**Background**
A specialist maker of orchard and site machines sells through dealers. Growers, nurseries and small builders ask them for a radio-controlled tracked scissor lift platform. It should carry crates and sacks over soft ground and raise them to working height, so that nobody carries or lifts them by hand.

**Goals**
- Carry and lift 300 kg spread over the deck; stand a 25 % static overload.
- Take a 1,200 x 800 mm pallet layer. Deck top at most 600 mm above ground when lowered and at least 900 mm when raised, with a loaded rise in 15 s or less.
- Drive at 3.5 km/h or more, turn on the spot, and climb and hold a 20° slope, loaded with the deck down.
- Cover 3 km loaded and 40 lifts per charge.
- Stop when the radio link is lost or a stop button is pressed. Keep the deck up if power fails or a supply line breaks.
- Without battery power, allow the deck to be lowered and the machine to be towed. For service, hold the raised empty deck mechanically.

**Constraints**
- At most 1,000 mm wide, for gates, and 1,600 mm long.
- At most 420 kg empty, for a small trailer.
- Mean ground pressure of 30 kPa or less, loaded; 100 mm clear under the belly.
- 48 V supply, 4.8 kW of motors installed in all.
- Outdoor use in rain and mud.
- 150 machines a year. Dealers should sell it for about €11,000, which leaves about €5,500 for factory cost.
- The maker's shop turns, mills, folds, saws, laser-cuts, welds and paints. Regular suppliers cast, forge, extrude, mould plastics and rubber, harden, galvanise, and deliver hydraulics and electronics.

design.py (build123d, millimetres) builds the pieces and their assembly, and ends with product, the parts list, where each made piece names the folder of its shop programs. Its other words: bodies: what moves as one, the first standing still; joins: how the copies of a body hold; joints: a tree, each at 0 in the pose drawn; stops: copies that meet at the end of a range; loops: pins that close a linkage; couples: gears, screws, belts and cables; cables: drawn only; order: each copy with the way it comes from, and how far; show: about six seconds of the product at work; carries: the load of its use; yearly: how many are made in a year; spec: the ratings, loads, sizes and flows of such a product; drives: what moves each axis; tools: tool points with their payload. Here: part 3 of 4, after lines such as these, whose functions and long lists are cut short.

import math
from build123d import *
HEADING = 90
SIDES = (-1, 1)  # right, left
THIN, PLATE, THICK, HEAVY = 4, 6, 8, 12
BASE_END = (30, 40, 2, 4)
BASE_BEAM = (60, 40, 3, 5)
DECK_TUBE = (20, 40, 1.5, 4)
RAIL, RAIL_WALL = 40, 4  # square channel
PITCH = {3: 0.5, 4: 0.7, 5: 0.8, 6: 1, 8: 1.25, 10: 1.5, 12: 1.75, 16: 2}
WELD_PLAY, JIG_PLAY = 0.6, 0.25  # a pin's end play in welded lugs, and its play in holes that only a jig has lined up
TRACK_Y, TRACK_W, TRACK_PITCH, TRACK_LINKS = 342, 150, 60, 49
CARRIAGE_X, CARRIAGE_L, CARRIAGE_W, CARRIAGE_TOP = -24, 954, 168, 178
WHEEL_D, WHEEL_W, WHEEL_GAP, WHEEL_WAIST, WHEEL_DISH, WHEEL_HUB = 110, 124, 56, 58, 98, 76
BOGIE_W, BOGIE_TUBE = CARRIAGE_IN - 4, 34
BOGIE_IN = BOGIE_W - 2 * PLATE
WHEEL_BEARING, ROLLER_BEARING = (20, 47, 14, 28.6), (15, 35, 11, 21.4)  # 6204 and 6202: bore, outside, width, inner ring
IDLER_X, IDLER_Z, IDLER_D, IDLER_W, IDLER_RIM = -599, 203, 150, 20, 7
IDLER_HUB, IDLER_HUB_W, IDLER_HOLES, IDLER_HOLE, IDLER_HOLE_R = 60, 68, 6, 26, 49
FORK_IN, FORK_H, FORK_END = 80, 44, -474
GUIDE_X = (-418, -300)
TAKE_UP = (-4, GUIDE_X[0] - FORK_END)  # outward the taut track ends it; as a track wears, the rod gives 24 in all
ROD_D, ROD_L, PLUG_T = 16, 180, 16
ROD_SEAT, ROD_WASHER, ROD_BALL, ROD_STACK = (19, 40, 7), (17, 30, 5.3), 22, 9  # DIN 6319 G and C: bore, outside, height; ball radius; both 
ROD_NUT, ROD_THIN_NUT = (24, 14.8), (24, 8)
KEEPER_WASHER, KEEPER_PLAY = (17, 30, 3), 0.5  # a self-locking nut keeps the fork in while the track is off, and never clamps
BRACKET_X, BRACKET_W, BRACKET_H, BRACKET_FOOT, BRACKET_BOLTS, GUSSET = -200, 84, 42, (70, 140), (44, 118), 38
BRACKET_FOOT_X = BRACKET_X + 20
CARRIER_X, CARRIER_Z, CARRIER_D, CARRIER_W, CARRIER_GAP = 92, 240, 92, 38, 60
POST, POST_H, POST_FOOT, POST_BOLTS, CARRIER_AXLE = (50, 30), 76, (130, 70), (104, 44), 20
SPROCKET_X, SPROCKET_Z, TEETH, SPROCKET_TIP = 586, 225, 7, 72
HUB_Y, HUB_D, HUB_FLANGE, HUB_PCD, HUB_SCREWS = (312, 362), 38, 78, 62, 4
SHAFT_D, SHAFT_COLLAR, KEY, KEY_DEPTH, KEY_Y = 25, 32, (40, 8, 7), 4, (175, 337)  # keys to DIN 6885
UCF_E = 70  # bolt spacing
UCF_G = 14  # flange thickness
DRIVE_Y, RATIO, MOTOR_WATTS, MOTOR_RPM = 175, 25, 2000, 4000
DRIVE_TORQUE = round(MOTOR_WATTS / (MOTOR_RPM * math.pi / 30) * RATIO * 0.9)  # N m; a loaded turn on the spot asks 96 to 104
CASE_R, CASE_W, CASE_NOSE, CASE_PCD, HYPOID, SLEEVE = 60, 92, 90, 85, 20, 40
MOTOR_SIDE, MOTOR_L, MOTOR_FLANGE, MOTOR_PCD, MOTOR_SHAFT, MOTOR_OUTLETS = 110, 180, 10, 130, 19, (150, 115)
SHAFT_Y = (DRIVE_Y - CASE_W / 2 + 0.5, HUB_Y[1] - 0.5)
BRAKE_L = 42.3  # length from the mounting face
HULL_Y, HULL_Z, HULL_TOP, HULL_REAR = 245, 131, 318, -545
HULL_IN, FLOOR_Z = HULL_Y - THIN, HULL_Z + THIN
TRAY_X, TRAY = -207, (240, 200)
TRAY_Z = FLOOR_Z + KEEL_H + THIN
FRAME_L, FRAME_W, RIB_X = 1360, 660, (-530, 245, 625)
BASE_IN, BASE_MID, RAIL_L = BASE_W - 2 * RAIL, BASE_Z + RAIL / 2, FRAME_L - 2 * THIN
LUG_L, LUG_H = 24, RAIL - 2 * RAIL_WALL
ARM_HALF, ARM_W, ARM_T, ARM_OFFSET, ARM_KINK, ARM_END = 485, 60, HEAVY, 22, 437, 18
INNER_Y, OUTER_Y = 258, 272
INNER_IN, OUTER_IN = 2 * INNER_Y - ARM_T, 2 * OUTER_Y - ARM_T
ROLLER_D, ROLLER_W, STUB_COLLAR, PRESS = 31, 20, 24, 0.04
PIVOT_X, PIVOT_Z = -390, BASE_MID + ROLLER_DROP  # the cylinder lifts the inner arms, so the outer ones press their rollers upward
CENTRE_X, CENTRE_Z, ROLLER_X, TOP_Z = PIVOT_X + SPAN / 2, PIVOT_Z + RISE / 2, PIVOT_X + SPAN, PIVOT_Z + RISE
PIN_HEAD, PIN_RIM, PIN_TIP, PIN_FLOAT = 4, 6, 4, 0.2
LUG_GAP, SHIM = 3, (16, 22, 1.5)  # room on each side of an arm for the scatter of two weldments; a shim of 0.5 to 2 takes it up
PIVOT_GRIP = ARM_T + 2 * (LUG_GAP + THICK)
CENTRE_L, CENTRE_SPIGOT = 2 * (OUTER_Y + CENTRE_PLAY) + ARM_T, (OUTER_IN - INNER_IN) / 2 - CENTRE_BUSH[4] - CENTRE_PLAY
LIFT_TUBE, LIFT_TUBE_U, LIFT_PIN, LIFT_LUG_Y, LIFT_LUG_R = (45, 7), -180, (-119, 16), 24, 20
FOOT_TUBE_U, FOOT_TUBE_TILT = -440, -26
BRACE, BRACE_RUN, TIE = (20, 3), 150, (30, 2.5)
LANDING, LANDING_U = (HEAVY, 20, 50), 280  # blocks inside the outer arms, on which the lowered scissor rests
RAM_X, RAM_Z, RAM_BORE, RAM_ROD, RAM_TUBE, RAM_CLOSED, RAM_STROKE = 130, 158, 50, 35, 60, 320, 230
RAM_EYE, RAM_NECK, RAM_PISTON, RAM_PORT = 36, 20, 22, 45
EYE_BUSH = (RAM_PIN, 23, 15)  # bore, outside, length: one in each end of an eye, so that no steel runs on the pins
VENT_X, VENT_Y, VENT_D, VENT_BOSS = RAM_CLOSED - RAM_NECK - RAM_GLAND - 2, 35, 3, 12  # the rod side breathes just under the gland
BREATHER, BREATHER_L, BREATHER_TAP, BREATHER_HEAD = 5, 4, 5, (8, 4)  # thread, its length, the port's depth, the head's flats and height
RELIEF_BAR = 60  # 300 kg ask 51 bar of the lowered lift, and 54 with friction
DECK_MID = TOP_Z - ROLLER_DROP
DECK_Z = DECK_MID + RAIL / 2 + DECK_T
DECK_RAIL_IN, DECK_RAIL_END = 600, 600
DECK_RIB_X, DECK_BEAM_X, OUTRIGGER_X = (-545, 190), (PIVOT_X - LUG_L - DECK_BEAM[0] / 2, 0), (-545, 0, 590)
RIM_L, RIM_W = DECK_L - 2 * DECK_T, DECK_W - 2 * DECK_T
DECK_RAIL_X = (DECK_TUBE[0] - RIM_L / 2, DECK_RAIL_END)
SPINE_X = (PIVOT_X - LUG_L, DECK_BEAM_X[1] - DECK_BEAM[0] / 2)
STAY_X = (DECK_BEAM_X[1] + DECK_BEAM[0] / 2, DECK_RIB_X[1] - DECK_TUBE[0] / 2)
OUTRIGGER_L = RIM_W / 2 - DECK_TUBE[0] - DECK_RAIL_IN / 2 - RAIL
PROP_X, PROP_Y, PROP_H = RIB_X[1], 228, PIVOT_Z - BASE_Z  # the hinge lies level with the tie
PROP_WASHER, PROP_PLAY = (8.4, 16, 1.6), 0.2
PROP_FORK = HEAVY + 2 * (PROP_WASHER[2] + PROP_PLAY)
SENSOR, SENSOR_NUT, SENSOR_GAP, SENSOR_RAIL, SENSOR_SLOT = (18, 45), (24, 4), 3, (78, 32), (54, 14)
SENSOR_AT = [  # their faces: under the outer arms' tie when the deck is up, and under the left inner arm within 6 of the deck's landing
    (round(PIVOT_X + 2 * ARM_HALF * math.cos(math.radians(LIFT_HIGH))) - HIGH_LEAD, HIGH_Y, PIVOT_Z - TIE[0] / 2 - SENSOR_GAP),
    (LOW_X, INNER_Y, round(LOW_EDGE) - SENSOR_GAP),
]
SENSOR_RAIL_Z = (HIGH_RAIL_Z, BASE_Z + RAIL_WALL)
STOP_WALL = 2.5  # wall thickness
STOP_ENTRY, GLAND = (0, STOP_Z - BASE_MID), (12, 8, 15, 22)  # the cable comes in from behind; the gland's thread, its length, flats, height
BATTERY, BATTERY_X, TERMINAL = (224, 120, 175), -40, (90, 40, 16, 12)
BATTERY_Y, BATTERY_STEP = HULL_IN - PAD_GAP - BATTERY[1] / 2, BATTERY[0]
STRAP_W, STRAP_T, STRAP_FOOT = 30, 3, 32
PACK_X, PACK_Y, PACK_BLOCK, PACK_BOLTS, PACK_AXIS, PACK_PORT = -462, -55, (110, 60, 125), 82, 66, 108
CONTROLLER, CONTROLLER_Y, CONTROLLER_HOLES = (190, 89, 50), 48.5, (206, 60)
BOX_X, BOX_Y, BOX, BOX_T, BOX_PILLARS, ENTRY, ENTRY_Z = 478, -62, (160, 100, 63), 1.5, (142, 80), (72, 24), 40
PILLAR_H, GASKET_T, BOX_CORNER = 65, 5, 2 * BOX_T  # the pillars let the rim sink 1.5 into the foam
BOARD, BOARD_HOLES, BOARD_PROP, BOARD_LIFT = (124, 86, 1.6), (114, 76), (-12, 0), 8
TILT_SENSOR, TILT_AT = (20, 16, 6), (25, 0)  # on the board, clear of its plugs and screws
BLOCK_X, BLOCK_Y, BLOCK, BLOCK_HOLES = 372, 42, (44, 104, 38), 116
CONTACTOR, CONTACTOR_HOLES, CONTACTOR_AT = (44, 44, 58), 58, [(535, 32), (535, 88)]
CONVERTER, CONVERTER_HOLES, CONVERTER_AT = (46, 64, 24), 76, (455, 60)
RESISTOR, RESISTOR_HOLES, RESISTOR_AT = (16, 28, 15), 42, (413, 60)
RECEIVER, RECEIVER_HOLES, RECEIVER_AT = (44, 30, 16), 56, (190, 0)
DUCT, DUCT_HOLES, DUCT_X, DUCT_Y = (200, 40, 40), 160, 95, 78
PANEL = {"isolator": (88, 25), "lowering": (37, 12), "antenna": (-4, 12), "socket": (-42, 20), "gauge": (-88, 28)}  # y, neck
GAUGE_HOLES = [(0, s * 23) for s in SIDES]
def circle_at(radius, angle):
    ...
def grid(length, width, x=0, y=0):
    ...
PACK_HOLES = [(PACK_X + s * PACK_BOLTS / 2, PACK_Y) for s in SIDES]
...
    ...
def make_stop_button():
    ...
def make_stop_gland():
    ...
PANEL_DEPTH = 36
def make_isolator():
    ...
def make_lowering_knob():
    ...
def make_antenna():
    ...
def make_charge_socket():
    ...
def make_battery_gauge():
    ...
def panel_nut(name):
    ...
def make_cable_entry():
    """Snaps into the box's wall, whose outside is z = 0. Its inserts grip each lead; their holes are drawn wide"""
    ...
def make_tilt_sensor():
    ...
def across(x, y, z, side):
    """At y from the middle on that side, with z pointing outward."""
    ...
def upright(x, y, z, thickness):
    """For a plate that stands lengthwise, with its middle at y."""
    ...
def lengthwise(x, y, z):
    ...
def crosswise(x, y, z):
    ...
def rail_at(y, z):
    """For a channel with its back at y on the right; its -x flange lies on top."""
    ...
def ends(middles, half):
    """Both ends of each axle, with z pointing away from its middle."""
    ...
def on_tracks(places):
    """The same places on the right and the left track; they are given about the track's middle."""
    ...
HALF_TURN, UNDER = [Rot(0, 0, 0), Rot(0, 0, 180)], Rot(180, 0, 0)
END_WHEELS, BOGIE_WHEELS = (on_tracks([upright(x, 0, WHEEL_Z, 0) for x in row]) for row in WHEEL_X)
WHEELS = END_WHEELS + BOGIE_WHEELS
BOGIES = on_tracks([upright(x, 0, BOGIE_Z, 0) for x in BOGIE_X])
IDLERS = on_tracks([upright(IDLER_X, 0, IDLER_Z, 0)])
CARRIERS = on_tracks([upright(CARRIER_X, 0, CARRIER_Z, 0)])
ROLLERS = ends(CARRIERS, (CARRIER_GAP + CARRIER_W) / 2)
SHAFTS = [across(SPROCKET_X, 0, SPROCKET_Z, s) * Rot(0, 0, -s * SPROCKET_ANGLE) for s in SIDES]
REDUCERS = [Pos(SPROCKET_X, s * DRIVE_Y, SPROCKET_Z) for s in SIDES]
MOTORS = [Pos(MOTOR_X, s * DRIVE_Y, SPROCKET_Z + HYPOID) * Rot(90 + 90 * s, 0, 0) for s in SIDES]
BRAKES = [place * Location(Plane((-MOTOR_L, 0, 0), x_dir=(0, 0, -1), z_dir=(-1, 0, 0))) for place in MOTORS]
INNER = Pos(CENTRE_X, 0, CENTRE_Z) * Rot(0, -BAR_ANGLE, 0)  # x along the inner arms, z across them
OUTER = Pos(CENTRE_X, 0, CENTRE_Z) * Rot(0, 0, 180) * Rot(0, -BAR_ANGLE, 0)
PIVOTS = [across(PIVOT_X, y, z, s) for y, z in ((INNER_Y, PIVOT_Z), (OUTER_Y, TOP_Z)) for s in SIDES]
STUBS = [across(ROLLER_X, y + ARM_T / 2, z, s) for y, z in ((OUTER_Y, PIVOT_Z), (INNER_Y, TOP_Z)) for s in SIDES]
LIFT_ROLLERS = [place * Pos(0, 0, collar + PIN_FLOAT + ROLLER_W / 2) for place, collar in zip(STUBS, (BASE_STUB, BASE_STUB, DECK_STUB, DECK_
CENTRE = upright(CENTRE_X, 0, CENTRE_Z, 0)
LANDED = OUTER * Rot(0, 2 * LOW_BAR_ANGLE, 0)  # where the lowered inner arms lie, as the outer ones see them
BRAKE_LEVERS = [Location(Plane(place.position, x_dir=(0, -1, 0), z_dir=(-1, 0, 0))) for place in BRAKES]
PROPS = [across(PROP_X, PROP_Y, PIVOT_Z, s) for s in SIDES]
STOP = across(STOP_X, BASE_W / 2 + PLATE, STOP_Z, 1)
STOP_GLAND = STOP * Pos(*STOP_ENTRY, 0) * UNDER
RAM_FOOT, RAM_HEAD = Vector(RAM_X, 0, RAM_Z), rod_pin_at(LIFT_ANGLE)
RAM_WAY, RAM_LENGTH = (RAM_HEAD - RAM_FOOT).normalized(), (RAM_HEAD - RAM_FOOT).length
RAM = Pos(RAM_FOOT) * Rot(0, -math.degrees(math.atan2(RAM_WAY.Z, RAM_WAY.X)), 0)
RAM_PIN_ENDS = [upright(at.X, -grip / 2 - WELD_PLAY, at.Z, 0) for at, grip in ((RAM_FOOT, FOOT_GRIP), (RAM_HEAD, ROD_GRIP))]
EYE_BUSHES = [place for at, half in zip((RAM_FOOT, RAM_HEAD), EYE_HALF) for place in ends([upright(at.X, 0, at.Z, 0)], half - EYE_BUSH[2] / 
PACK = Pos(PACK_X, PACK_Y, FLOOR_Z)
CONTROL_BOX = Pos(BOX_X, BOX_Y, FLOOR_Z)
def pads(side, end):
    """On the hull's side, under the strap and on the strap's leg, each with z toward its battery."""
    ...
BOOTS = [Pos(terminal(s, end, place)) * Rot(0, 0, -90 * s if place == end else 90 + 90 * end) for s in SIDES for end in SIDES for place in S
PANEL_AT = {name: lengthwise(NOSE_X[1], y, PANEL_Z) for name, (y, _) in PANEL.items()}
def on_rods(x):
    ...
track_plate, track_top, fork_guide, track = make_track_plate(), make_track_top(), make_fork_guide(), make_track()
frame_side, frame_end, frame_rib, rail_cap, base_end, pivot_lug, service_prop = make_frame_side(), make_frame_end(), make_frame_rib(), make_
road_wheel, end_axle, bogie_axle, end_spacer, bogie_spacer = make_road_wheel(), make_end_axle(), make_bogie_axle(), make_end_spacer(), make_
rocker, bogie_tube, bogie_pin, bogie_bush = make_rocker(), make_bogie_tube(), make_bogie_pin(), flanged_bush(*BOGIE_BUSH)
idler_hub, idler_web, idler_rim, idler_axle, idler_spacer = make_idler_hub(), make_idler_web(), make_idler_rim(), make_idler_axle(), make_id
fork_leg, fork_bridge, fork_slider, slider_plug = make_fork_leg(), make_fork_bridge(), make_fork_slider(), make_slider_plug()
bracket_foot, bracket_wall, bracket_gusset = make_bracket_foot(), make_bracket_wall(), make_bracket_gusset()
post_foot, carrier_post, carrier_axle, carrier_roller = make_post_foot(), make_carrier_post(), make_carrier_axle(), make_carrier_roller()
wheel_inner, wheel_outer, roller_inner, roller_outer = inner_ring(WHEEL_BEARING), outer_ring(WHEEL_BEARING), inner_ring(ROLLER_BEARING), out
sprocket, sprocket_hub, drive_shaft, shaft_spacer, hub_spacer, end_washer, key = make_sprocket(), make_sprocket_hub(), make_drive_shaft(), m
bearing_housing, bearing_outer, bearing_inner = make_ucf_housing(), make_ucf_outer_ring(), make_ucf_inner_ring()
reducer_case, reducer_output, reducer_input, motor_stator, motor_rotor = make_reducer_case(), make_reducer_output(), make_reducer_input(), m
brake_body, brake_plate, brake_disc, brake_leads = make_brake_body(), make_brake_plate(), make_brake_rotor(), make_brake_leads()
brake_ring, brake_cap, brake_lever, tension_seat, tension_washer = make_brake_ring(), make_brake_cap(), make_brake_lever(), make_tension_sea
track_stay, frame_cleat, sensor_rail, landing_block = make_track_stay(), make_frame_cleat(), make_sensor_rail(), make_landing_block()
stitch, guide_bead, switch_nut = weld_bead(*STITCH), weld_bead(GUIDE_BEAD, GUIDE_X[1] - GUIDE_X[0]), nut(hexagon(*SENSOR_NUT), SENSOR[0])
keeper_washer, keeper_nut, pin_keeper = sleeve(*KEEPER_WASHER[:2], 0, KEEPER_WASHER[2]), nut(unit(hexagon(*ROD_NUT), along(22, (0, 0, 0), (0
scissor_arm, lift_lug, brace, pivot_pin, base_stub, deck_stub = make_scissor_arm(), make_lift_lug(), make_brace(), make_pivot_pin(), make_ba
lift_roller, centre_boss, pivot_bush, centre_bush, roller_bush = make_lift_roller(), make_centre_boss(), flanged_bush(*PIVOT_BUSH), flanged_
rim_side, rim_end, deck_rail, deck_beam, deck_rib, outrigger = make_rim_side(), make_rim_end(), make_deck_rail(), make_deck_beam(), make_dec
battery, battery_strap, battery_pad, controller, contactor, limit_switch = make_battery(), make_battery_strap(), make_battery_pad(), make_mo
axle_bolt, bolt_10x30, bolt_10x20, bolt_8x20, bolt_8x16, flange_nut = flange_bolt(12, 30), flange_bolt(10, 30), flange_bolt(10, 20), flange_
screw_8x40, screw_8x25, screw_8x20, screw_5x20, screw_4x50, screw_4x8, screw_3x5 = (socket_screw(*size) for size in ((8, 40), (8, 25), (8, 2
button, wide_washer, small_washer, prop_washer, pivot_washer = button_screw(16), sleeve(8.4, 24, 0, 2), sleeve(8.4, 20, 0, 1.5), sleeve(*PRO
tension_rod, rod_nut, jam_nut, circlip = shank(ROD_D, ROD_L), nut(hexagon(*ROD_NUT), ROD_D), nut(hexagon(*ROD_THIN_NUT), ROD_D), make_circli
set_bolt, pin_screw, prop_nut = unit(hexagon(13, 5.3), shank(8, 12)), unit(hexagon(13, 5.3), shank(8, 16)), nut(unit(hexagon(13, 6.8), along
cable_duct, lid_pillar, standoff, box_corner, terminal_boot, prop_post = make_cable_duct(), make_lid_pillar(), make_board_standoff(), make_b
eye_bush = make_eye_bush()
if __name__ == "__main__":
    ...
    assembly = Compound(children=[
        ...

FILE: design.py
        *[crosswise(s * (FRAME_L - BASE_END[0]) / 2, 0, BASE_MID) * base_end for s in SIDES],  # Base end
        crosswise(PIVOT_X - LUG_L - BASE_BEAM[0] / 2, 0, BASE_MID) * make_base_beam(),  # Base beam-1
        *[place * pivot_lug for pivot in PIVOTS for place in (pivot * Pos(0, 0, -PIVOT_GRIP / 2), pivot * Pos(0, 0, PIVOT_GRIP / 2 - THICK))],  # Pivot lug
        *[place * Pos(-LUG_L, 0, -PIVOT_GRIP / 2 - THIN) * pin_keeper for place in PIVOTS],  # Pin keeper
        *[place * track for place in on_tracks([upright(0, 0, 0, 0)])],  # Track
        *[place * road_wheel for place in WHEELS],  # Road wheel
        *[place * end_axle for place in END_WHEELS],  # End axle
        *[place * bogie_axle for place in BOGIE_WHEELS],  # Bogie axle
        *[place * end_spacer for place in ends(END_WHEELS, WHEEL_HUB / 2)],  # End spacer
        *[place * bogie_spacer for place in ends(BOGIE_WHEELS, WHEEL_HUB / 2)],  # Bogie spacer
        *[place * wheel_inner for place in ends(WHEELS, WHEEL_HUB / 2 - WHEEL_BEARING[2]) + ends(IDLERS, IDLER_HUB_W / 2 - WHEEL_BEARING[2])],  # Wheel bearing inner ring
        *[place * wheel_outer for place in ends(WHEELS, WHEEL_HUB / 2 - WHEEL_BEARING[2]) + ends(IDLERS, IDLER_HUB_W / 2 - WHEEL_BEARING[2])],  # Wheel bearing outer ring
        *[place * axle_bolt for place in ends(END_WHEELS, CARRIAGE_W / 2) + ends(BOGIE_WHEELS, BOGIE_W / 2) + ends(BOGIES, CARRIAGE_W / 2)],  # Axle bolt
        *[place * Pos(0, 0, z) * rocker for place in BOGIES for z in (BOGIE_IN / 2, -BOGIE_W / 2)],  # Rocker
        *[place * bogie_tube for place in BOGIES],  # Bogie tube
        *[place * bogie_bush for place in ends(BOGIES, BOGIE_W / 2)],  # Bogie bush
        *[place * bogie_pin for place in BOGIES],  # Bogie pin
        *[place * idler_hub for place in IDLERS],  # Idler hub
        *[place * Pos(0, 0, -PLATE / 2) * idler_web for place in IDLERS],  # Idler web
        *[place * idler_rim for place in IDLERS],  # Idler rim
        *[place * idler_axle for place in IDLERS],  # Idler axle
        *[place * idler_spacer for place in ends(IDLERS, IDLER_HUB_W / 2)],  # Idler spacer
        *[place * axle_bolt for place in ends(IDLERS, FORK_IN / 2 + THICK)],  # Idler bolt
        *[place * fork_leg for place in ends(IDLERS, FORK_IN / 2)],  # Fork leg
        *[place * fork_bridge for place in on_rods(FORK_END - HEAVY)],  # Fork bridge
        *[place * fork_slider for place in on_rods((FORK_END + GUIDE_X[1]) / 2)],  # Fork slider
        *[place * slider_plug for place in on_rods(GUIDE_X[1] - PLUG_T)],  # Slider plug
        *[place * tension_rod for place in on_rods(GUIDE_X[1] - PLUG_T + ROD_L)],  # Tension rod
        *[place * jam_nut for place in on_rods(GUIDE_X[1])],  # Jam nut
        *[place * UNDER * tension_seat for place in on_rods(BRACKET_X)],  # Tension seat
        *[place * UNDER * tension_washer for place in on_rods(BRACKET_X)],  # Tension washer
        *[place * UNDER * rod_nut for place in on_rods(BRACKET_X - ROD_STACK)],  # Tension nut
        *[place * UNDER * jam_nut for place in on_rods(BRACKET_X - ROD_STACK - ROD_NUT[1])],  # Lock nut
        *[place * keeper_washer for place in on_rods(BRACKET_X + HEAVY + KEEPER_PLAY)],  # Keeper washer
        *[place * keeper_nut for place in on_rods(BRACKET_X + HEAVY + KEEPER_PLAY + KEEPER_WASHER[2])],  # Keeper nut
        *[place * bracket_foot for place in on_tracks([Pos(BRACKET_FOOT_X, 0, CARRIAGE_TOP)])],  # Bracket foot
        *[place * bracket_wall for place in on_tracks([lengthwise(BRACKET_X, 0, CARRIAGE_TOP + PLATE)])],  # Bracket wall
        *[place * bracket_gusset for place in on_tracks([upright(BRACKET_X, s * (BRACKET_W + PLATE) / 2, CARRIAGE_TOP + PLATE, PLATE) for s in SIDES])],  # Bracket gusset
        *[place * post_foot for place in on_tracks([Pos(CARRIER_X, 0, CARRIAGE_TOP)])],  # Post foot
        *[place * carrier_post for place in on_tracks([Pos(CARRIER_X, 0, CARRIAGE_TOP + PLATE)])],  # Carrier post
        *[place * carrier_axle for place in CARRIERS],  # Carrier axle
        *[place * set_bolt for place in on_tracks([Pos(CARRIER_X, 0, CARRIER_Z + CARRIER_AXLE / 2 + 12 - 0.01)])],  # Set bolt
        *[place * carrier_roller for place in ROLLERS],  # Carrier roller
        *[place * roller_inner for place in ends(ROLLERS, CARRIER_W / 2 - ROLLER_BEARING[2])],  # Roller bearing inner ring
        *[place * roller_outer for place in ends(ROLLERS, CARRIER_W / 2 - ROLLER_BEARING[2])],  # Roller bearing outer ring
        *[place * small_washer for place in ends(CARRIERS, CARRIER_SHAFT[-1][1])],  # Roller washer
        *[place * button for place in ends(CARRIERS, CARRIER_SHAFT[-1][1] + 1.5)],  # Roller screw
        *[place * bolt_8x20 for place in on_tracks([Pos(x, y, CARRIAGE_TOP + PLATE) for x, y in TOP_BOLTS])],  # Foot bolt
        *[place * flange_nut for place in on_tracks([Pos(x, y, CARRIAGE_TOP - THIN) * UNDER for x, y in TOP_BOLTS])],  # Foot nut
        *[place * Pos(0, 0, SHAFT_Y[0]) * drive_shaft for place in SHAFTS],  # Drive shaft
        *[place * Pos(SHAFT_D / 2 - KEY_DEPTH, 0, y) * Rot(0, 90, 0) * key for place in SHAFTS for y in KEY_Y],  # Key
        *[place * Pos(0, 0, SHAFT_SPACER_Y[0]) * shaft_spacer for place in SHAFTS],  # Shaft spacer
        *[place * Pos(0, 0, HUB_SPACER_Y[0]) * hub_spacer for place in SHAFTS],  # Hub spacer
        *[place * Pos(0, 0, HUB_Y[0]) * sprocket_hub for place in SHAFTS],  # Sprocket hub
        *[place * Pos(0, 0, TRACK_Y - HEAVY / 2) * sprocket for place in SHAFTS],  # Sprocket
        *[place * Pos(x, y, TRACK_Y + HEAVY / 2) * screw_8x25 for place in SHAFTS for x, y in HUB_HOLES],  # Sprocket screw
        *[place * end * end_washer for place in SHAFTS for end in (Pos(0, 0, DRIVE_Y - CASE_W / 2) * UNDER, Pos(0, 0, HUB_Y[1]))],  # End washer
        *[place * end * Pos(0, 0, THIN) * bolt_10x20 for place in SHAFTS for end in (Pos(0, 0, DRIVE_Y - CASE_W / 2) * UNDER, Pos(0, 0, HUB_Y[1]))],  # End bolt
        *[across(SPROCKET_X, HULL_Y, SPROCKET_Z, s) * bearing_housing for s in SIDES],  # Flange bearing housing
        *[across(SPROCKET_X, HULL_Y, SPROCKET_Z, s) * bearing_outer for s in SIDES],  # Flange bearing outer ring
        *[across(SPROCKET_X, HULL_Y, SPROCKET_Z, s) * bearing_inner for s in SIDES],  # Flange bearing inner ring
        *[across(x, HULL_Y + UCF_G, z, s) * bolt_10x30 for s in SIDES for x, z in grid(UCF_E, UCF_E, SPROCKET_X, SPROCKET_Z)],  # Bearing bolt
        *[place * reducer_case for place in REDUCERS],  # Reducer case
        *[place * Pos(0, 0, DRIVE_Y) * reducer_output for place in SHAFTS],  # Reducer output
        *[place * reducer_input for place in MOTORS],  # Reducer input
        *[across(SPROCKET_X + x, DRIVE_Y - CASE_W / 2 - PLATE, SPROCKET_Z + z, s) * UNDER * screw_8x20 for s in SIDES for x, z in CASE_HOLES],  # Reducer screw
        *[place * motor_stator for place in MOTORS],  # Motor stator
        *[place * motor_rotor for place in MOTORS],  # Motor rotor
        *[place * Pos(-MOTOR_FLANGE, y, z) * Rot(0, -90, 0) * screw_8x20 for place in MOTORS for y, z in MOTOR_HOLES],  # Motor screw
        *[place * brake_body for place in BRAKES],  # Brake body
        *[place * brake_plate for place in BRAKES],  # Brake plate
        *[place * brake_disc for place in BRAKES],  # Brake disc
        *[place * brake_leads for place in BRAKES],  # Brake leads
        *[place * brake_ring for place in BRAKES],  # Brake ring
        *[place * brake_cap for place in BRAKES],  # Brake cap
        *[place * brake_lever for place in BRAKE_LEVERS],  # Brake lever
        *[place * Pos(-MOTOR_L - BRAKE_L, y, z) * Rot(0, -90, 0) * screw_4x50 for place in MOTORS for y, z in BRAKE_HOLES],  # Brake screw
        *[place * scissor_arm for place in [INNER * upright(0, s * INNER_Y, 0, ARM_T) for s in SIDES] + [OUTER * upright(0, -s * OUTER_Y, 0, ARM_T) for s in SIDES]],  # Scissor arm
        *[LANDED * lengthwise(end * LANDING_U, -s * (OUTER_IN - LANDING[0]) / 2, end * (ARM_W + LANDING[1]) / 2) * landing_block for s in SIDES for end in SIDES],  # Landing block
        INNER * crosswise(LIFT_TUBE_U, 0, 0) * make_lift_tube(),  # Lift tube-1
        *[INNER * upright(0, s * LIFT_LUG_Y, 0, HEAVY) * lift_lug for s in SIDES],  # Lift lug
        *[INNER * Location(Plane((LIFT_TUBE_U - (LIFT_TUBE[0] + BRACE_RUN) / 2, s * (INNER_IN - BRACE_RUN) / 2, 0), x_dir=(-1, -s, 0), z_dir=(-1, s, 0))) * brace for s in SIDES],  # Brace
        INNER * Pos(FOOT_TUBE_U, 0, 0) * Rot(0, -FOOT_TUBE_TILT, 0) * crosswise(0, 0, 0) * make_foot_tube(),  # Foot tube-1
        crosswise(ROLLER_X, 0, TOP_Z) * make_inner_tie(),  # Inner tie-1
        crosswise(ROLLER_X, 0, PIVOT_Z) * make_outer_tie(),  # Outer tie-1
        *[place * base_stub for place in STUBS[:2]],  # Base stub
        *[place * deck_stub for place in STUBS[2:]],  # Deck stub
        *[place * lift_roller for place in LIFT_ROLLERS],  # Lift roller
        *[place * Pos(0, 0, -ROLLER_W / 2) * roller_bush for place in LIFT_ROLLERS],  # Roller bush
        *[place * Pos(0, 0, ROLLER_W / 2 + PIN_FLOAT) * circlip for place in LIFT_ROLLERS],  # Roller circlip
        *[place * Pos(0, 0, ARM_T / 2) * pivot_bush for place in PIVOTS],  # Pivot bush
        *[place * Pos(0, 0, -PIVOT_GRIP / 2) * pivot_pin for place in PIVOTS],  # Pivot pin
        *[place * Pos(0, 0, PIVOT_GRIP / 2 - THICK - SHIM[2]) * pivot_washer for place in PIVOTS],  # Pivot washer
        *[place * Pos(0, 0, PIVOT_GRIP / 2 + WELD_PLAY + PIN_FLOAT) * circlip for place in PIVOTS],  # Pivot circlip
        CENTRE * make_centre_rod(),  # Centre rod-1
        *[place * centre_boss for place in ends([CENTRE], INNER_IN / 2)],  # Centre boss
        *[place * UNDER * centre_bush for place in ends([CENTRE], OUTER_IN / 2)],  # Centre bush
        *[place * wide_washer for place in ends([CENTRE], CENTRE_L / 2)],  # Centre washer
        *[place * button for place in ends([CENTRE], CENTRE_L / 2 + 2)],  # Centre screw
        RAM * make_cylinder_barrel(),  # Cylinder barrel-1
        RAM * Pos(RAM_LENGTH - RAM_CLOSED, 0, 0) * make_cylinder_rod(),  # Cylinder rod-1
        *[place * eye_bush for place in EYE_BUSHES],  # Eye bush
        RAM * upright(RAM_PORT, -40, 0, 0) * HALF_TURN[1] * make_burst_valve(),  # Burst valve-1
        RAM * across(VENT_X, VENT_Y, 0, 1) * make_breather(),  # Breather-1
        upright(RAM_X, FOOT_GRIP / 2, RAM_Z, 0) * make_foot_pin(),  # Foot pin-1
        upright(RAM_HEAD.X, ROD_GRIP / 2, RAM_HEAD.Z, 0) * make_rod_pin(),  # Rod pin-1
        *[place * wide_washer for place in RAM_PIN_ENDS],  # Pin washer

        *[place * Pos(0, 0, 2) * pin_screw for place in RAM_PIN_ENDS],  # Pin screw
        Pos(0, 0, DECK_Z) * UNDER * make_deck_pan(),  # Deck pan-1
        *[turn * lengthwise(0, (RIM_W - DECK_TUBE[0]) / 2, DECK_MID) * rim_side for turn in HALF_TURN[::-1]],  # Rim side
        *[turn * crosswise((DECK_TUBE[0] - RIM_L) / 2, 0, DECK_MID) * rim_end for turn in HALF_TURN],  # Rim end
        *[Pos(sum(DECK_RAIL_X) / 2, 0, 0) * turn * rail_at(DECK_RAIL_IN / 2 + RAIL, DECK_MID) * deck_rail for turn in HALF_TURN],  # Deck rail
        *[crosswise(x, 0, DECK_MID) * deck_beam for x in DECK_BEAM_X],  # Deck beam
        *[crosswise(x, 0, DECK_MID) * deck_rib for x in DECK_RIB_X],  # Deck rib
        lengthwise(sum(SPINE_X) / 2, 0, DECK_MID) * make_deck_spine(),  # Deck spine-1
        lengthwise(sum(STAY_X) / 2, 0, DECK_MID) * make_deck_stay(),  # Deck stay-1
        *[crosswise(x, s * (DECK_RAIL_IN / 2 + RAIL + OUTRIGGER_L / 2), DECK_MID) * outrigger for s in SIDES for x in OUTRIGGER_X],  # Outrigger
        *[upright(PROP_X, s * (PROP_Y + out * (PROP_FORK + PLATE) / 2), PIVOT_Z, PLATE) * prop_post for s in SIDES for out in SIDES],  # Prop post
        *[upright(PROP_X, s * PROP_Y, PIVOT_Z, HEAVY) * HALF_TURN[1] * service_prop for s in SIDES],  # Service prop
        *[place * prop_washer for place in ends(PROPS, HEAVY / 2 + PROP_PLAY) + [place * Pos(0, 0, PROP_FORK / 2 + PLATE) for place in PROPS]],  # Prop washer
        *[place * UNDER * Pos(0, 0, PROP_FORK / 2 + PLATE) * screw_8x40 for place in PROPS],  # Prop bolt
        *[place * Pos(0, 0, PROP_FORK / 2 + PLATE + PROP_WASHER[2]) * prop_nut for place in PROPS],  # Prop nut
        PACK * make_pump_block(),  # Pump block-1
        PACK * make_pump_motor(),  # Pump motor-1
        *[PACK * across(x, PACK_BLOCK[1] / 2 + PACK_FLANGE, z, s) * screw_5x20 for s, holes in zip(SIDES, (PUMP_HOLES, TANK_HOLES)) for x, z in holes],  # Pump screw
        PACK * make_oil_tank(),  # Oil tank-1
        PACK * lengthwise(PACK_BLOCK[0] / 2, 0, PACK_PORT) * make_hose_end(),  # Hose end-1
        *[Pos(x, y, HULL_Z) * UNDER * bolt_10x20 for x, y in PACK_HOLES],  # Pack bolt
        *[Pos(BATTERY_X + end * BATTERY_STEP / 2, s * BATTERY_Y, FLOOR_Z) * turn * battery for s, turn in zip(SIDES, HALF_TURN) for end in SIDES],  # Battery
        *[place * terminal_boot for place in BOOTS],  # Terminal boot
        *[place * battery_pad for s in SIDES for end in SIDES for place in pads(s, end)],  # Battery pad
        *[Pos(BATTERY_X, s * BATTERY_Y, FLOOR_Z) * battery_strap for s in SIDES],  # Battery strap
        *[Pos(x, y, HULL_Z) * UNDER * bolt_8x16 for x, y in STRAP_HOLES],  # Strap bolt
        *[Pos(x, y, FLOOR_Z + STRAP_T) * flange_nut for x, y in STRAP_HOLES],  # Strap nut
        *[Pos(TRAY_X, s * CONTROLLER_Y, TRAY_Z) * controller for s in SIDES],  # Motor controller
        *[Pos(TRAY_X + x, y, TRAY_Z + EAR) * screw_4x8 for x, y in CONTROLLER_SCREWS],  # Controller screw
        Pos(BLOCK_X, BLOCK_Y, FLOOR_Z) * make_fuse_block(),  # Fuse block-1
        *[Pos(x, y, FLOOR_Z) * contactor for x, y in CONTACTOR_AT],  # Contactor
        Pos(*CONVERTER_AT, FLOOR_Z) * make_converter(),  # Converter-1
        Pos(*RESISTOR_AT, FLOOR_Z) * make_precharge_resistor(),  # Precharge resistor-1
        Pos(*RECEIVER_AT, FLOOR_Z) * make_receiver(),  # Receiver-1
        *[Pos(DUCT_X, s * DUCT_Y, FLOOR_Z) * cable_duct for s in SIDES],  # Cable duct
        *[Pos(x, y, FLOOR_Z + EAR) * screw_4x8 for x, y in GEAR_HOLES],  # Gear screw
        *[Pos(at) * limit_switch for at in SENSOR_AT],  # Limit switch
        *[place * switch_nut for place in ends([Pos(x, y, z + THIN / 2) for (x, y, _), z in zip(SENSOR_AT, SENSOR_RAIL_Z)], THIN / 2)],  # Switch nut
        STOP * Pos(0, 0, -PLATE) * make_stop_plate(),  # Stop plate-1
        STOP * make_stop_box(),  # Stop box-1
        STOP * make_stop_lid(),  # Stop lid-1
        STOP * make_stop_collar(),  # Stop collar-1
        STOP * make_stop_button(),  # Stop button-1
        *[STOP * Pos(x, y, STOP_WALL) * screw_4x8 for x, y in STOP_HOLES],  # Stop screw
        STOP_GLAND * make_stop_gland(),  # Stop gland-1
        STOP_GLAND * UNDER * Pos(0, 0, STOP_WALL) * nut(hexagon(GLAND[2], 5), GLAND[0]),  # Stop gland nut-1
        PANEL_AT["isolator"] * make_isolator(),  # Isolator-1
        PANEL_AT["isolator"] * Pos(0, 0, -THIN) * UNDER * panel_nut("isolator"),  # Isolator nut-1
        PANEL_AT["lowering"] * make_lowering_knob(),  # Lowering knob-1
        PANEL_AT["lowering"] * Pos(0, 0, -THIN) * UNDER * panel_nut("lowering"),  # Lowering knob nut-1
        PANEL_AT["antenna"] * make_antenna(),  # Antenna-1
        PANEL_AT["antenna"] * Pos(0, 0, -THIN) * UNDER * panel_nut("antenna"),  # Antenna nut-1
        PANEL_AT["socket"] * make_charge_socket(),  # Charge socket-1
        PANEL_AT["socket"] * Pos(0, 0, -THIN) * UNDER * panel_nut("socket"),  # Charge socket nut-1
        PANEL_AT["gauge"] * make_battery_gauge(),  # Battery gauge-1
        *[PANEL_AT["gauge"] * Pos(x, y, EAR) * screw_4x8 for x, y in GAUGE_HOLES],  # Gauge screw
        CONTROL_BOX * make_control_box(),  # Control box-1
        *[CONTROL_BOX * Pos(x, y, 0) * box_corner for x, y in grid(BOX[0] - BOX_CORNER, BOX[1] - BOX_CORNER)],  # Box corner
        *[CONTROL_BOX * Pos(x, y, 0) * standoff for x, y in STANDOFFS],  # Board standoff
        CONTROL_BOX * Pos(0, 0, BOARD_LIFT) * make_control_board(),  # Control board-1
        CONTROL_BOX * Pos(*TILT_AT, BOARD_LIFT + BOARD[2]) * make_tilt_sensor(),  # Tilt sensor-1
        *[CONTROL_BOX * Pos(x, y, BOARD_LIFT + BOARD[2]) * screw_3x5 for x, y in STANDOFFS],  # Board screw
        CONTROL_BOX * HALF_TURN[1] * lengthwise(BOX[0] / 2, 0, ENTRY_Z) * make_cable_entry(),  # Cable entry-1
        *[Pos(x, y, FLOOR_Z + BOX_T) * lid_pillar for x, y in PILLAR_HOLES],  # Lid pillar
        CONTROL_BOX * Pos(0, 0, BOX_T + PILLAR_H - GASKET_T) * make_lid_gasket(),  # Lid gasket-1
        CONTROL_BOX * Pos(0, 0, 2 * BOX_T + PILLAR_H) * UNDER * make_box_lid(),  # Box lid-1
        *[Pos(x, y, FLOOR_Z + 2 * BOX_T + PILLAR_H) * screw_4x8 for x, y in PILLAR_HOLES],  # Lid screw
    ])
    assembly.location = Rot(0, 0, HEADING)

# Finishes and the list of pieces

RED, BLACK, YELLOW, ZINC, YELLOW_ZINC = "#a3121f paint", "black paint", "#e8a812 paint", "zinc steel", "yellow zinc steel"
S235, S355, C45, CRMO, IRON = "mild steel S235", "structural steel S355", "steel C45", "alloy steel 42CrMo4", "cast iron"


def made(material, finish, *names, **more):
    return {name: {"folder": name.lower().replace(" ", "_"), "material": material, "finish": finish, **more} for name in names}


def bought(description, material, finish, grams, *names, threads=()):
    return {name: {"bought": description, "material": material, "finish": finish, "grams": grams, **({"threads": list(threads)} if threads else {})} for name in names}


def standard(size, *names, **more):
    return {name: {"bought": size, **more} for name in names}


def thread(male, diameter, start, end, pitch=None):
    return {"male": male, "d": diameter, "pitch": pitch or PITCH[diameter], "from": list(start), "to": list(end)}


def flange_bolts(size, length, grams, *names, finish=ZINC, more=""):
    description = f"hex flange bolt M{size} x {length}, class 8.8, zinc plated, DIN 6921{more}"
    return bought(description, "steel, class 8.8", finish, grams, *names, threads=[thread(True, size, (0, 0, -2 * PITCH[size]), (0, 0, -length))])


def panel_device(name, piece, description, finish, grams):
    size = PANEL[name][1]
    return {
        **bought(description, "pa6", finish, grams, piece, threads=[thread(True, size, (0, 0, -0.5), (0, 0, -PANEL_DEPTH), 1.5)]),
        **bought(description, "pa6", "black plastic", 5, f"{piece} nut", threads=[thread(False, size, (0, 0, 0), (0, 0, 6), 1.5)]),
    }


REDUCER = f"hypoid gearbox reducer size 50, {RATIO}:1, 25 mm hollow output, double-lip seals, 130 N m, 195 for seconds"
MOTOR = f"brushless motor 48 V {MOTOR_WATTS} W, {MOTOR_RPM} rpm, 4.8 N m, frame 110, with Hall sensors, IP65"
BRAKE = "spring-applied brake 4 N m, 24 V, bore 14, 87 x 42.3, flange; with sealing ring and cap, IP65, and latching hand release"
STOP_STATION = "emergency stop box 68 x 68 with rear entry, IP65; 40 mm head, twist release, 2 NC, guard ring"
STOP_GLAND_UNIT = "nylon gland M12 with locknut, for cable of 3.5 to 7 mm, IP68"
PROXIMITY = "inductive proximity sensor 24 V, M18 x 1 x 45 with two nuts, flush mounting, 5 mm range, NPN, IP67"
BALL_SEAT = "spherical washer with large conical seat for M16, DIN 6319 C and G"
CYLINDER = f"hydraulic cylinder {RAM_BORE}/{RAM_ROD} x {RAM_STROKE}, single-acting, vent port M{BREATHER} on the rod side, hard-chromed rod, eye ends bored {EYE_BUSH[1]} H7 for bushes, 180 bar"
POWER_PACK = f"hydraulic power pack 48 V 800 W, 2 l/min, 3 l tank, relief at {RELIEF_BAR} bar, check valve, 24 V and cable-pulled lowering valves with flow control"
UCF = "flanged bearing unit UCF205, shaft 25, bolts 70 apart"
BUSH = "filled pa6 with solid lubricant"
CASE_THREADS = [thread(False, 8, (x, s * CASE_W / 2, z), (x, s * (CASE_W / 2 - 16), z)) for x, z in CASE_HOLES for s in SIDES]
CASE_THREADS += [thread(False, 8, (-CASE_NOSE, y, HYPOID + z), (MOTOR_FLANGE - CASE_NOSE, y, HYPOID + z)) for y, z in MOTOR_HOLES]
G_QUARTER = dict(diameter=13.2, pitch=1.337)  # G1/4 oil port

# Screws in tapped holes are set with medium thread-locker, which also seals those of the control box. The ball bearings are 2RS.
pieces = {
    **made(S235, RED, "Hull floor", "Hull side", "Bearing pad", "Reducer plate", "Controller tray", "Battery rail", "Track plate", "Track top", "Track stay", "Fork guide"),
    **made(S235, RED, "Frame side", "Frame end", "Frame rib", "Frame cleat", "Sensor rail", "Stop plate", "Right base rail", "Left base rail", "Rail cap", "Base end", "Base beam", "Service prop"),
    **made(S235, RED, "Landing block", "Pin keeper", "Brace", "Foot tube", "Inner tie", "Outer tie", "Rim side", "Rim end", "Deck rail", "Deck beam", "Deck rib", "Deck spine", "Deck stay", "Outrigger"),
    **made(S355, RED, "Cross beam", "Keel", "Pivot lug", "Scissor arm", "Lift tube", "Lift lug", "Deck stub", "Centre boss", "Prop post"),
    **made(S235, YELLOW, "Deck pan", inside=RED),
    **made(S235, BLACK, "Rocker", "Bogie tube", "Idler hub", "Idler web", "Idler rim", "Fork leg", "Fork bridge", "Fork slider", "Slider plug"),
    **made(S235, BLACK, "Bracket foot", "Bracket wall", "Bracket gusset", "Post foot", "Carrier post", "Battery strap"),
    **made(IRON, BLACK, "Road wheel"),
    **made(C45, BLACK, "Sprocket hub"),
    **made("wear steel 450 HB", BLACK, "Sprocket"),
    **made(C45, ZINC, "End axle", "Bogie axle", "Idler axle", "Bogie pin", "Carrier axle", "Lift roller"),
    **made(S235, "blackened steel", "End spacer", "Bogie spacer", "Idler spacer", "Shaft spacer"),
    **made(S235, ZINC, "End washer"),
    **made(CRMO, ZINC, "Drive shaft", "Pivot pin", "Rod pin", "Foot pin", "Base stub"),
    **made(CRMO, RED, "Centre rod"),
    **made("PA6", "#e8dcae plastic", "Carrier roller"),
    **made("steel DC01", "light grey paint", "Control box", "Box lid"),
    **made(S235, "light grey paint", "Box corner"),
    **made("foam", "black rubber", "Battery pad", "Lid gasket"),
    **made("FR4", "green", "Control board"),
    **made(S235, "blackened steel", "Hub spacer"),
    **bought("MIG welding wire G3Si1, 1 mm, as laid in a stitch", "steel", RED, 3.5, "Stitch bead"),
    **bought("MIG welding wire G3Si1, 1 mm, as laid in a fillet", "steel", RED, 34, "Guide bead"),
    **bought(f"rubber track {TRACK_W} x {TRACK_PITCH} x {TRACK_LINKS}, endless belt with steel cord and forged cores", "rubber", "black rubber", 11500, "Track"),
    **standard("BEARING 6204", "Wheel bearing inner ring", "Wheel bearing outer ring"),
    **standard("BEARING 6202", "Roller bearing inner ring"),
    **standard("BEARING 6202", "Roller bearing outer ring", finish="black rubber"),
    **bought("flanged plain bush 20 x 23 x 16.5, flange 30, plastic", BUSH, "dark grey plastic", 3, "Bogie bush"),
    **bought("flanged plain bush 16 x 18 x 12, flange 24, plastic", BUSH, "dark grey plastic", 1.2, "Pivot bush"),
    **bought("flanged plain bush 14 x 16 x 12, flange 22, plastic", BUSH, "dark grey plastic", 1.1, "Centre bush"),
    **bought("plain sleeve bush {} x {} x {}, plastic".format(*EYE_BUSH), BUSH, "dark grey plastic", 2.2, "Eye bush"),
    **bought("wrapped composite bush 16 x 18 x 20", "mild steel strip with sintered bronze and PTFE lining", "tin-plated steel", 8, "Roller bush"),
    **bought("shaft circlip DIN 471 16 x 1, groove 15.2 x 1.1", "spring steel", "blackened spring steel", 0.8, "Roller circlip", "Pivot circlip"),
    **bought("parallel key DIN6885 A 8 x 7 x 40, steel C45", "steel C45", "bright steel", 17, "Key"),
    **bought(UCF, "cast iron", BLACK, 640, "Flange bearing housing"),
    **bought(UCF, "bearing steel 100Cr6 with rubber seals", "bright steel", 105, "Flange bearing outer ring"),
    **bought(UCF, "bearing steel 100Cr6", "bright steel", 86, "Flange bearing inner ring"),
    **bought(REDUCER, "aluminium", BLACK, 2600, "Reducer case", threads=CASE_THREADS),
    **bought(REDUCER, "steel", "bright steel", 1200, "Reducer output"),
    **bought(REDUCER, "steel", "bright steel", 300, "Reducer input"),
    **bought(MOTOR, "aluminium", BLACK, 4800, "Motor stator", threads=[thread(False, 4, (-MOTOR_L, y, z), (12 - MOTOR_L, y, z)) for y, z in BRAKE_HOLES]),
    **bought(MOTOR, "steel", "bright steel", 2200, "Motor rotor"),
    **bought(BRAKE, "mild steel S235", ZINC, 876, "Brake body"),
    **bought(BRAKE, "mild steel S235", "nitrided grey steel", 207, "Brake plate"),
    **bought(BRAKE, "copper wire in silicone", "red silicone", 0.31, "Brake leads"),
    **bought(BRAKE, "steel hub, aluminium disc with linings", "black linings", 80, "Brake disc"),
    **bought(BRAKE, "rubber", "black rubber", 10, "Brake ring"),
    **bought(BRAKE, "rubber", "black rubber", 5, "Brake cap"),
    **bought(BRAKE, "steel", "blackened steel", 80, "Brake lever"),
    **bought(CYLINDER, "steel", BLACK, 2700, "Cylinder barrel", threads=[
        thread(False, start=(RAM_PORT, -40, 0), end=(RAM_PORT, -28, 0), **G_QUARTER),
        thread(False, BREATHER, (VENT_X, VENT_Y, 0), (VENT_X, VENT_Y - BREATHER_TAP, 0))]),
    **bought(CYLINDER, "steel", "chrome", 2500, "Cylinder rod"),
    **bought(f"flat breather plug M{BREATHER} with a sintered bronze disc", "brass", "brass", 2, "Breather", threads=[thread(True, BREATHER, (0, 0, 0), (0, 0, -BREATHER_L))]),
    **bought("hose-burst valve G1/4 in a banjo, with the end of the DN6 hose, 250 bar", "steel", ZINC, 150, "Burst valve", threads=[thread(True, start=(0, 0, 0), end=(0, 0, -11), **G_QUARTER)]),
    **bought("crimped end G1/4 of the DN6 hose, 400 bar", "steel", ZINC, 80, "Hose end", threads=[thread(True, start=(0, 0, 0), end=(0, 0, -11), **G_QUARTER)]),
    **bought(POWER_PACK, "aluminium", "aluminium", 2600, "Pump block", threads=[
        *[thread(False, 10, (s * PACK_BOLTS / 2, 0, 0), (s * PACK_BOLTS / 2, 0, 20)) for s in SIDES],
        *[thread(False, 5, *tap) for tap in PACK_TAPS],
        thread(False, start=(PACK_BLOCK[0] / 2, 0, PACK_PORT), end=(PACK_BLOCK[0] / 2 - 13, 0, PACK_PORT), **G_QUARTER)]),
    **bought(POWER_PACK, "steel", BLACK, 3400, "Pump motor"),
    **bought(POWER_PACK, "HDPE", "black plastic", 300, "Oil tank"),
    **bought("sealed lead-acid battery 12 V 45 Ah, 224 x 120 x 175", "ABS", "#1c4f4c plastic", 12500, "Battery"),
    **bought("insulating rubber boot for a battery terminal, 16 mm2 cable", "rubber", "black rubber", 4, "Terminal boot"),
    **bought("brushless motor controller 48 V, 50 A continuous, 75 A peak, with enable input, IP65", "aluminium", "aluminium", 750, "Motor controller"),
    **bought("sealed fuse block 58 V: 125 A main fuse, branches of 2 x 60, 30 and 10 A, minus bar, terminal boots", "pa6", "black plastic", 350, "Fuse block"),
    **bought("sealed contactor 48 V 150 A, 24 V coil, mirror contact, terminal boots", "pa6", "black plastic", 400, "Contactor"),
    **bought("potted DC-DC converter 48 V to 24 V 5 A, with input fuse, IP67", "aluminium", "aluminium", 150, "Converter"),
    **bought("potted power resistor 220 ohm 25 W, aluminium case, with leads", "aluminium", "aluminium", 20, "Precharge resistor"),
    **bought("radio receiver 2.4 GHz 5 V, serial output, with a 6 A relay that opens on its transmitter's stop button or a lost link, IP67", "ABS", "black plastic", 35, "Receiver"),
    **bought("potted two-axis tilt sensor for circuit boards, 5 V, serial output", "pa6", "black plastic", 4, "Tilt sensor"),
    **bought(PROXIMITY, "brass", "nickel", 50, "Limit switch", threads=[thread(True, SENSOR[0], (0, 0, 0), (0, 0, -SENSOR[1]), 1)]),
    **bought(PROXIMITY, "brass", "nickel", 8, "Switch nut", threads=[thread(False, SENSOR[0], (0, 0, 0), (0, 0, SENSOR_NUT[1]), 1)]),
    **bought(STOP_STATION, "abs", "grey plastic", 71, "Stop box"),
    **bought(STOP_STATION, "abs", "yellow plastic", 52, "Stop lid"),
    **bought(STOP_STATION, "pa6", "black plastic", 14, "Stop collar"),
    **bought(STOP_STATION, "pa6", "red plastic", 14, "Stop button"),
    **bought(STOP_GLAND_UNIT, "pa6", "black plastic", 4, "Stop gland", threads=[thread(True, GLAND[0], (0, 0, 0), (0, 0, -GLAND[1]), 1.5)]),
    **bought(STOP_GLAND_UNIT, "pa6", "black plastic", 1, "Stop gland nut", threads=[thread(False, GLAND[0], (0, 0, 0), (0, 0, 5), 1.5)]),
    **panel_device("isolator", "Isolator", "battery isolator switch 48 V 150 A, with a 10 A auxiliary pole", "red plastic", 120),
    **panel_device("lowering", "Lowering knob", "pull knob with bulkhead sleeve M12 and 1.1 m Bowden cable, spring return", "red plastic", 90),
    **panel_device("antenna", "Antenna", "low dome antenna 2.4 GHz, through-hole, with coaxial lead, IP67", "black plastic", 25),
    **panel_device("socket", "Charge socket", "charging socket 58 V 10 A, with cap", "black plastic", 30),
    **bought("battery gauge 48 V, panel voltmeter", "pa6", "black plastic", 30, "Battery gauge"),
    **bought("slotted cable duct 40 x 40, 200 long", "PVC", "grey plastic", 70, "Cable duct"),
    **bought("split cable entry grommet with strain relief, for leads with plugs, 12 ways, snap-in, IP65", "rubber", "black rubber", 14, "Cable entry"),
    **bought(f"hexagon standoff M4 x {PILLAR_H} + 6, male-female, steel", "steel", ZINC, 20, "Lid pillar", threads=[thread(True, 4, (0, 0, -1), (0, 0, -6)), thread(False, 4, (0, 0, PILLAR_H), (0, 0, PILLAR_H - 12))]),
    **flange_bolts(12, 30, 49, "Axle bolt"),
    **flange_bolts(12, 30, 49, "Idler bolt", finish="blackened steel"),
    **flange_bolts(10, 30, 32, "Bearing bolt"),
    **flange_bolts(10, 20, 26, "End bolt", more=", with thread-locking patch to DIN 267-27"),
    **flange_bolts(10, 20, 26, "Pack bolt"),
    **flange_bolts(8, 20, 17, "Foot bolt"),
    **flange_bolts(8, 16, 15, "Strap bolt", "Cleat bolt"),
    **bought("serrated flange nut M8, class 8, zinc plated, DIN 6923", "steel, class 8", ZINC, 8, "Foot nut", "Strap nut", threads=[thread(False, 8, (0, 0, 0), (0, 0, 8))]),
    **bought("large washer M8, 8.4 x 24 x 2, ISO 7093", "steel", RED, 6, "Centre washer"),
    **bought("large washer M8, 8.4 x 24 x 2, ISO 7093", "steel", YELLOW_ZINC, 6, "Pin washer"),
    **bought("washer 8.4 x 20 x 1.5", "steel", ZINC, 3, "Roller washer"),
    **standard("ISO7380 M8x16", "Roller screw", finish=ZINC),
    **standard("ISO4017 M8x16", "Pin screw", finish=YELLOW_ZINC),
    **standard("ISO7380 M8x16", "Centre screw", finish=RED),
    **standard(f"ROD M{ROD_D}x{ROD_L}", "Tension rod", material="steel, class 8.8", finish="blackened steel"),
    **standard(f"ISO4032 M{ROD_D}", "Tension nut", finish=ZINC),
    **standard(f"ISO4035 M{ROD_D}", "Jam nut", "Lock nut", finish=ZINC),
    **standard(f"ISO7040 M{ROD_D}", "Keeper nut", finish=ZINC),
    **standard(f"ISO7089 M{ROD_D}", "Keeper washer", finish=ZINC),
    **bought(BALL_SEAT, "hardened steel", "blackened steel", 13, "Tension washer"),
    **bought(BALL_SEAT, "hardened steel", "blackened steel", 48, "Tension seat"),
    **standard("ISO4017 M8x12", "Set bolt"),
    **standard("ISO4762 M8x40", "Prop bolt"),
    **standard("ISO7040 M8", "Prop nut"),
    **standard("ISO7089 M8", "Prop washer"),
    **bought("shim ring {} x {} x {}, steel, DIN 988".format(*SHIM), "steel", "bright steel", 2, "Pivot washer"),
    **standard("ISO4762 M8x25", "Sprocket screw"),
    **standard("ISO4762 M8x20", "Reducer screw", "Motor screw"),
    **standard("ISO4762 M4x50", "Brake screw"),
    **standard("ISO4762 M5x20", "Pump screw"),
    **standard("ISO4762 M4x8", "Controller screw", "Gear screw", "Lid screw", "Gauge screw", "Stop screw"),
    **standard("ISO4762 M3x5", "Board screw"),
    **bought("blind press-in standoff M3 x 8, tapped 4 deep, steel", "steel", ZINC, 0.7, "Board standoff", threads=[thread(False, 3, (0, 0, BOARD_LIFT), (0, 0, BOARD_LIFT - STANDOFF_DEPTH))]),
}


# Bodies, joints, joins and the order of assembly

X, Y, Z = Vector(1, 0, 0), Vector(0, 1, 0), Vector(0, 0, 1)
HANDS = ("right", "left")


def faced(point):
    """A place or direction on the machine, as the machine stands."""
    return [round(value, 5) for value in Vector(point).rotate(Axis.Z, HEADING)]


def nth(k, size, *names):
    """The k-th batch, counted from 0, of that many copies of each piece."""
    return [f"{name}-{k * size + j + 1}" for name in names for j in range(size)]


def first(size, *names):
    return nth(0, size, *names)


def joined(how, these, those):
    """Every one of these to every one of those."""
    return [[a, b, how] for a in these for b in those]


def paired(how, these, those):
    return [[a, b, how] for a, b in zip(these, those)]


def put(copies, way=None, travel=60):
    return {"put": copies, **({"from": faced(way), "travel": travel} if way else {})}


def led(copies, *moves):
    return {"put": copies, "path": [faced(move) for move in moves]}


def singly(copies, way, travel=60):
    return [put([copy], way, travel) for copy in copies]


def from_both_ends(k, travel, *names):
    """The k-th pair of copies, one from the right and one from the left."""
    return [put(nth(2 * k + j, 1, *names), Y * s, travel) for j, s in enumerate(SIDES)]


def group(name, steps, *moves):
    return [{"group": name, "steps": steps}, led([f"@{name}"], *moves)]


def hinge(name, on, at, axis=Y, **more):
    return {"name": name, "type": "hinge", "on": on, "moves": name, "at": faced(at), "axis": faced(axis), **more}


bodies, joints, joins, couples, stops, drives = {"chassis": []}, [], [], [], [], []

# Hull and track frames are one MIG weldment; long seams are stitched, and beads are drawn only where they stand out
joins += joined("weld", ["Hull floor-1"], first(2, "Hull side", "Reducer plate", "Keel", "Battery rail"))
joins += joined("weld", first(2, "Cross beam"), first(2, "Hull side", "Keel") + first(4, "Track plate"))
joins += joined("weld", first(2, "Keel"), ["Controller tray-1"]) + paired("weld", first(2, "Hull side"), first(2, "Bearing pad"))
order = [put(["Hull floor-1"]), *from_both_ends(0, 60, "Hull side"), put(first(2, "Cross beam"), -Y, 900)]
order += [put(first(2, "Bearing pad"), Z, 200), put(first(2, "Reducer plate", "Keel", "Battery rail"), Z, 200), put(["Controller tray-1"], Z, 200)]
for k, s in enumerate(SIDES):
    inner, outer = nth(k, 2, "Track plate")
    joins += joined("weld", nth(k, 1, "Track top"), [inner, outer, *nth(k, 1, "Fork guide")])
    order += [put([inner], Y * s, 200), put([outer], Y * s, 60), put(nth(k, 1, "Track top"), Z, 200), put(nth(k, 1, "Fork guide"), Z, 200)]
    joins += joined("weld", nth(k, 1, "Track stay"), [inner, *nth(k, 1, "Hull side")]) + joined("weld", nth(k, 2, "Guide bead"), nth(k, 1, "Track top", "Fork guide"))
    order += [put(nth(k, 1, "Track stay") + nth(k, 2, "Guide bead"), Z, 200)]

# Power pack
power_pack = [put(["Pump block-1"]), put(["Pump motor-1"], -Y), put(first(4, "Pump screw"), -Y, 170), put(["Oil tank-1"], Y, 80), put(nth(1, 4, "Pump screw"), Y, 270)]
order += group("power pack", power_pack, Z * 260) + [put(first(2, "Pack bolt"), -Z), put(["Hose end-1"], X, 20)]

# Track drives
for k, (s, hand) in enumerate(zip(SIDES, HANDS)):
    one, out = lambda *names: nth(k, 1, *names), Y * s
    (inner_key, outer_key), (inner_washer, outer_washer), (inner_bolt, outer_bolt) = (nth(k, 2, name) for name in ("Key", "End washer", "End bolt"))
    bodies[f"{hand} sprocket"] = one("Drive shaft", "Shaft spacer", "Hub spacer", "Sprocket hub", "Sprocket", "Flange bearing inner ring", "Reducer output") + nth(k, 2, "Key", "End washer", "End bolt") + nth(k, HUB_SCREWS, "Sprocket screw")
    bodies[f"{hand} rotor"] = one("Motor rotor", "Reducer input", "Brake disc")
    joints += [hinge(f"{hand} sprocket", "chassis", (SPROCKET_X, s * TRACK_Y, SPROCKET_Z)), hinge(f"{hand} rotor", "chassis", MOTORS[k].position, X)]
    couples += [{"follows": f"{hand} rotor", "drive": f"{hand} sprocket", "ratio": RATIO, "between": one("Reducer input", "Reducer output"), "unit": True}]
    # The controller gives one and a half times the rated current for seconds
    drives += [{"joint": f"{hand} sprocket", "by": one("Motor stator", "Motor rotor"), "rated": DRIVE_TORQUE, "peak": int(1.5 * DRIVE_TORQUE), "speed": MOTOR_RPM * 6 / RATIO, "brake": True}]
    gear_motor = [put(one("Reducer case", "Reducer output", "Reducer input")), put(one("Motor stator", "Motor rotor"), -X), put(nth(k, 4, "Motor screw"), -X, 200)]
    gear_motor += [put(one("Brake body", "Brake plate", "Brake disc", "Brake leads", "Brake ring", "Brake cap", "Brake lever"), -X), put(nth(k, 3, "Brake screw"), -X)]
    order += group(f"{hand} gear motor", gear_motor, Z * 260) + [led(nth(k, 4, "Reducer screw"), out * -40, X * -120, Z * 260)]
    keyway = Vector(circle_at(1, SPROCKET_ANGLE)[0], 0, circle_at(1, SPROCKET_ANGLE)[1])
    order += group(f"{hand} shaft", [put(one("Drive shaft")), put(one("Flange bearing housing", "Flange bearing outer ring", "Flange bearing inner ring"), -out, 180), put(one("Shaft spacer"), -out, 130), put(one("Hub spacer"), out, 100), put([inner_key, outer_key], keyway, 20)], out * 320)
    order += [put(nth(k, 4, "Bearing bolt"), out, 190), put([inner_washer], -out, 30), put([inner_bolt], -out, 40)]
    order += group(f"{hand} sprocket and hub", [put(one("Sprocket hub")), put(one("Sprocket"), out), put(nth(k, HUB_SCREWS, "Sprocket screw"), out)], out * 130)
    order += [put([outer_washer], out, 80), put([outer_bolt], out, 90)]


def wheel_steps(k, hub, axle, spacers, steps=()):
    """A wheel built on its axle; its bearings are the k-th pair."""
    joins.extend(joined("press", [hub], nth(k, 2, "Wheel bearing outer ring")))
    rings = from_both_ends(k, 90, "Wheel bearing inner ring", "Wheel bearing outer ring")
    return [put([hub]), *steps, put([axle], -Y, 160), *rings, *from_both_ends(spacers[1], 60, spacers[0])]


def on_track(joint, wheel, k):
    """A wheel that the k-th track turns."""
    return {"follows": joint, "drive": f"{HANDS[k]} sprocket", "between": [wheel, f"Sprocket-{k + 1}"], "belt": f"Track-{k + 1}"}


# Idlers, take-up and carrier rollers
for k, (s, hand) in enumerate(zip(SIDES, HANDS)):
    one, out, middle = lambda *names: nth(k, 1, *names), Y * s, s * TRACK_Y
    (hub, web, rim), (bridge, slider, plug), (foot, wall) = one("Idler hub", "Idler web", "Idler rim"), one("Fork bridge", "Fork slider", "Slider plug"), one("Bracket foot", "Bracket wall")
    (push_nut, lock_nut, washer, seat), pair = one("Tension nut", "Lock nut", "Tension washer", "Tension seat"), len(WHEELS) + k
    bodies[f"{hand} fork"] = [bridge, slider, plug, *one("Tension rod", "Jam nut", "Idler axle"), *nth(k, 2, "Fork leg", "Idler spacer", "Idler bolt"), *nth(pair, 2, "Wheel bearing inner ring")]
    bodies[f"{hand} idler"] = [hub, web, rim, *nth(pair, 2, "Wheel bearing outer ring")]
    bodies[f"{hand} nuts"] = [push_nut, lock_nut, *one("Keeper nut")]
    joints += [
        {"name": f"{hand} take-up", "type": "slide", "on": "chassis", "moves": f"{hand} fork", "at": faced((sum(GUIDE_X) / 2, middle, IDLER_Z)), "axis": faced(X), "range": list(TAKE_UP)},
        hinge(f"{hand} nuts", "chassis", (BRACKET_X, middle, IDLER_Z), X, range=[-t * 360 / PITCH[ROD_D] for t in TAKE_UP[::-1]], holds_by=[push_nut, washer]),
        hinge(f"{hand} idler", f"{hand} fork", (IDLER_X, middle, IDLER_Z)),
    ]
    couples += [
        *[{"follows": f"{hand} take-up", "drive": f"{hand} nuts", "ratio": -PITCH[ROD_D] / 360, "between": [*one("Tension rod"), each]} for each in bodies[f"{hand} nuts"]],
        on_track(f"{hand} idler", rim, k),
    ]
    stops += [{"joint": f"{hand} take-up", "at": TAKE_UP[1], "between": [bridge, *one("Fork guide")]}]
    joins += joined("weld", [web], [hub, rim]) + joined("weld", [bridge], [slider, *nth(k, 2, "Fork leg")]) + [[slider, plug, "weld"], [foot, wall, "weld"]]
    joins += joined("weld", [foot, wall], nth(k, 2, "Bracket gusset")) + [[*one("Post foot", "Carrier post"), "weld"]]
    fork = [put([slider]), put([plug], X), put([bridge], -X), *from_both_ends(k, 40, "Fork leg"), put(one("Tension rod"), X), put(one("Jam nut"), X, 170)]
    order += group(f"{hand} fork and rod", fork, X * -400) + singly([lock_nut, push_nut, washer, seat], X, 100)
    order += group(f"{hand} bracket", [put([foot]), put([wall], Z), put(nth(k, 2, "Bracket gusset"), Z)], X * 100, out * 200) + singly(one("Keeper washer", "Keeper nut"), X)
    order += group(f"{hand} idler wheel", wheel_steps(pair, hub, *one("Idler axle"), ("Idler spacer", k), [put([web], -Y), put([rim], -Y)]), X * -200) + from_both_ends(k, 50, "Idler bolt")
    carrier = [put(one("Post foot")), put(one("Carrier post"), Z), put(one("Carrier axle"), -Y, 120), put(one("Set bolt"), Z, 30)]
    for j, way in zip((2 * k, 2 * k + 1), SIDES):
        roller, name = nth(j, 1, "Carrier roller"), f"carrier roller {j + 1}"
        bodies[name] = roller + nth(j, 2, "Roller bearing outer ring")
        joints += [hinge(name, "chassis", ROLLERS[j].position)]
        couples += [on_track(name, *roller, k)]
        joins += joined("press", roller, nth(j, 2, "Roller bearing outer ring"))
        rings = [put(nth(2 * j + end, 1, "Roller bearing inner ring", "Roller bearing outer ring"), Y * way * -side, 30) for end, side in enumerate(SIDES)]
        carrier += group(f"{name} with bearings", [put(roller), *rings], Y * way * 60)
    order += group(f"{hand} carrier", carrier + from_both_ends(k, 30, "Roller washer") + from_both_ends(k, 30, "Roller screw"), out * 200)
    order += [led(nth(k, len(TOP_BOLTS), "Foot bolt"), Z * 104, out * 220), put(nth(k, len(TOP_BOLTS), "Foot nut"), -Z, 140)]

# Road wheels and bogies
for k, place in enumerate(WHEELS):
    bodies[f"road wheel {k + 1}"] = nth(k, 1, "Road wheel") + nth(k, 2, "Wheel bearing outer ring")
    couples += [on_track(f"road wheel {k + 1}", f"Road wheel-{k + 1}", int(place.position.Y > 0))]
for k, place in enumerate(END_WHEELS):
    joints += [hinge(f"road wheel {k + 1}", "chassis", place.position)]
    order += group(f"end wheel {k + 1}", wheel_steps(k, *nth(k, 1, "Road wheel", "End axle"), ("End spacer", k)), Z * -150) + from_both_ends(k, 50, "Axle bolt")
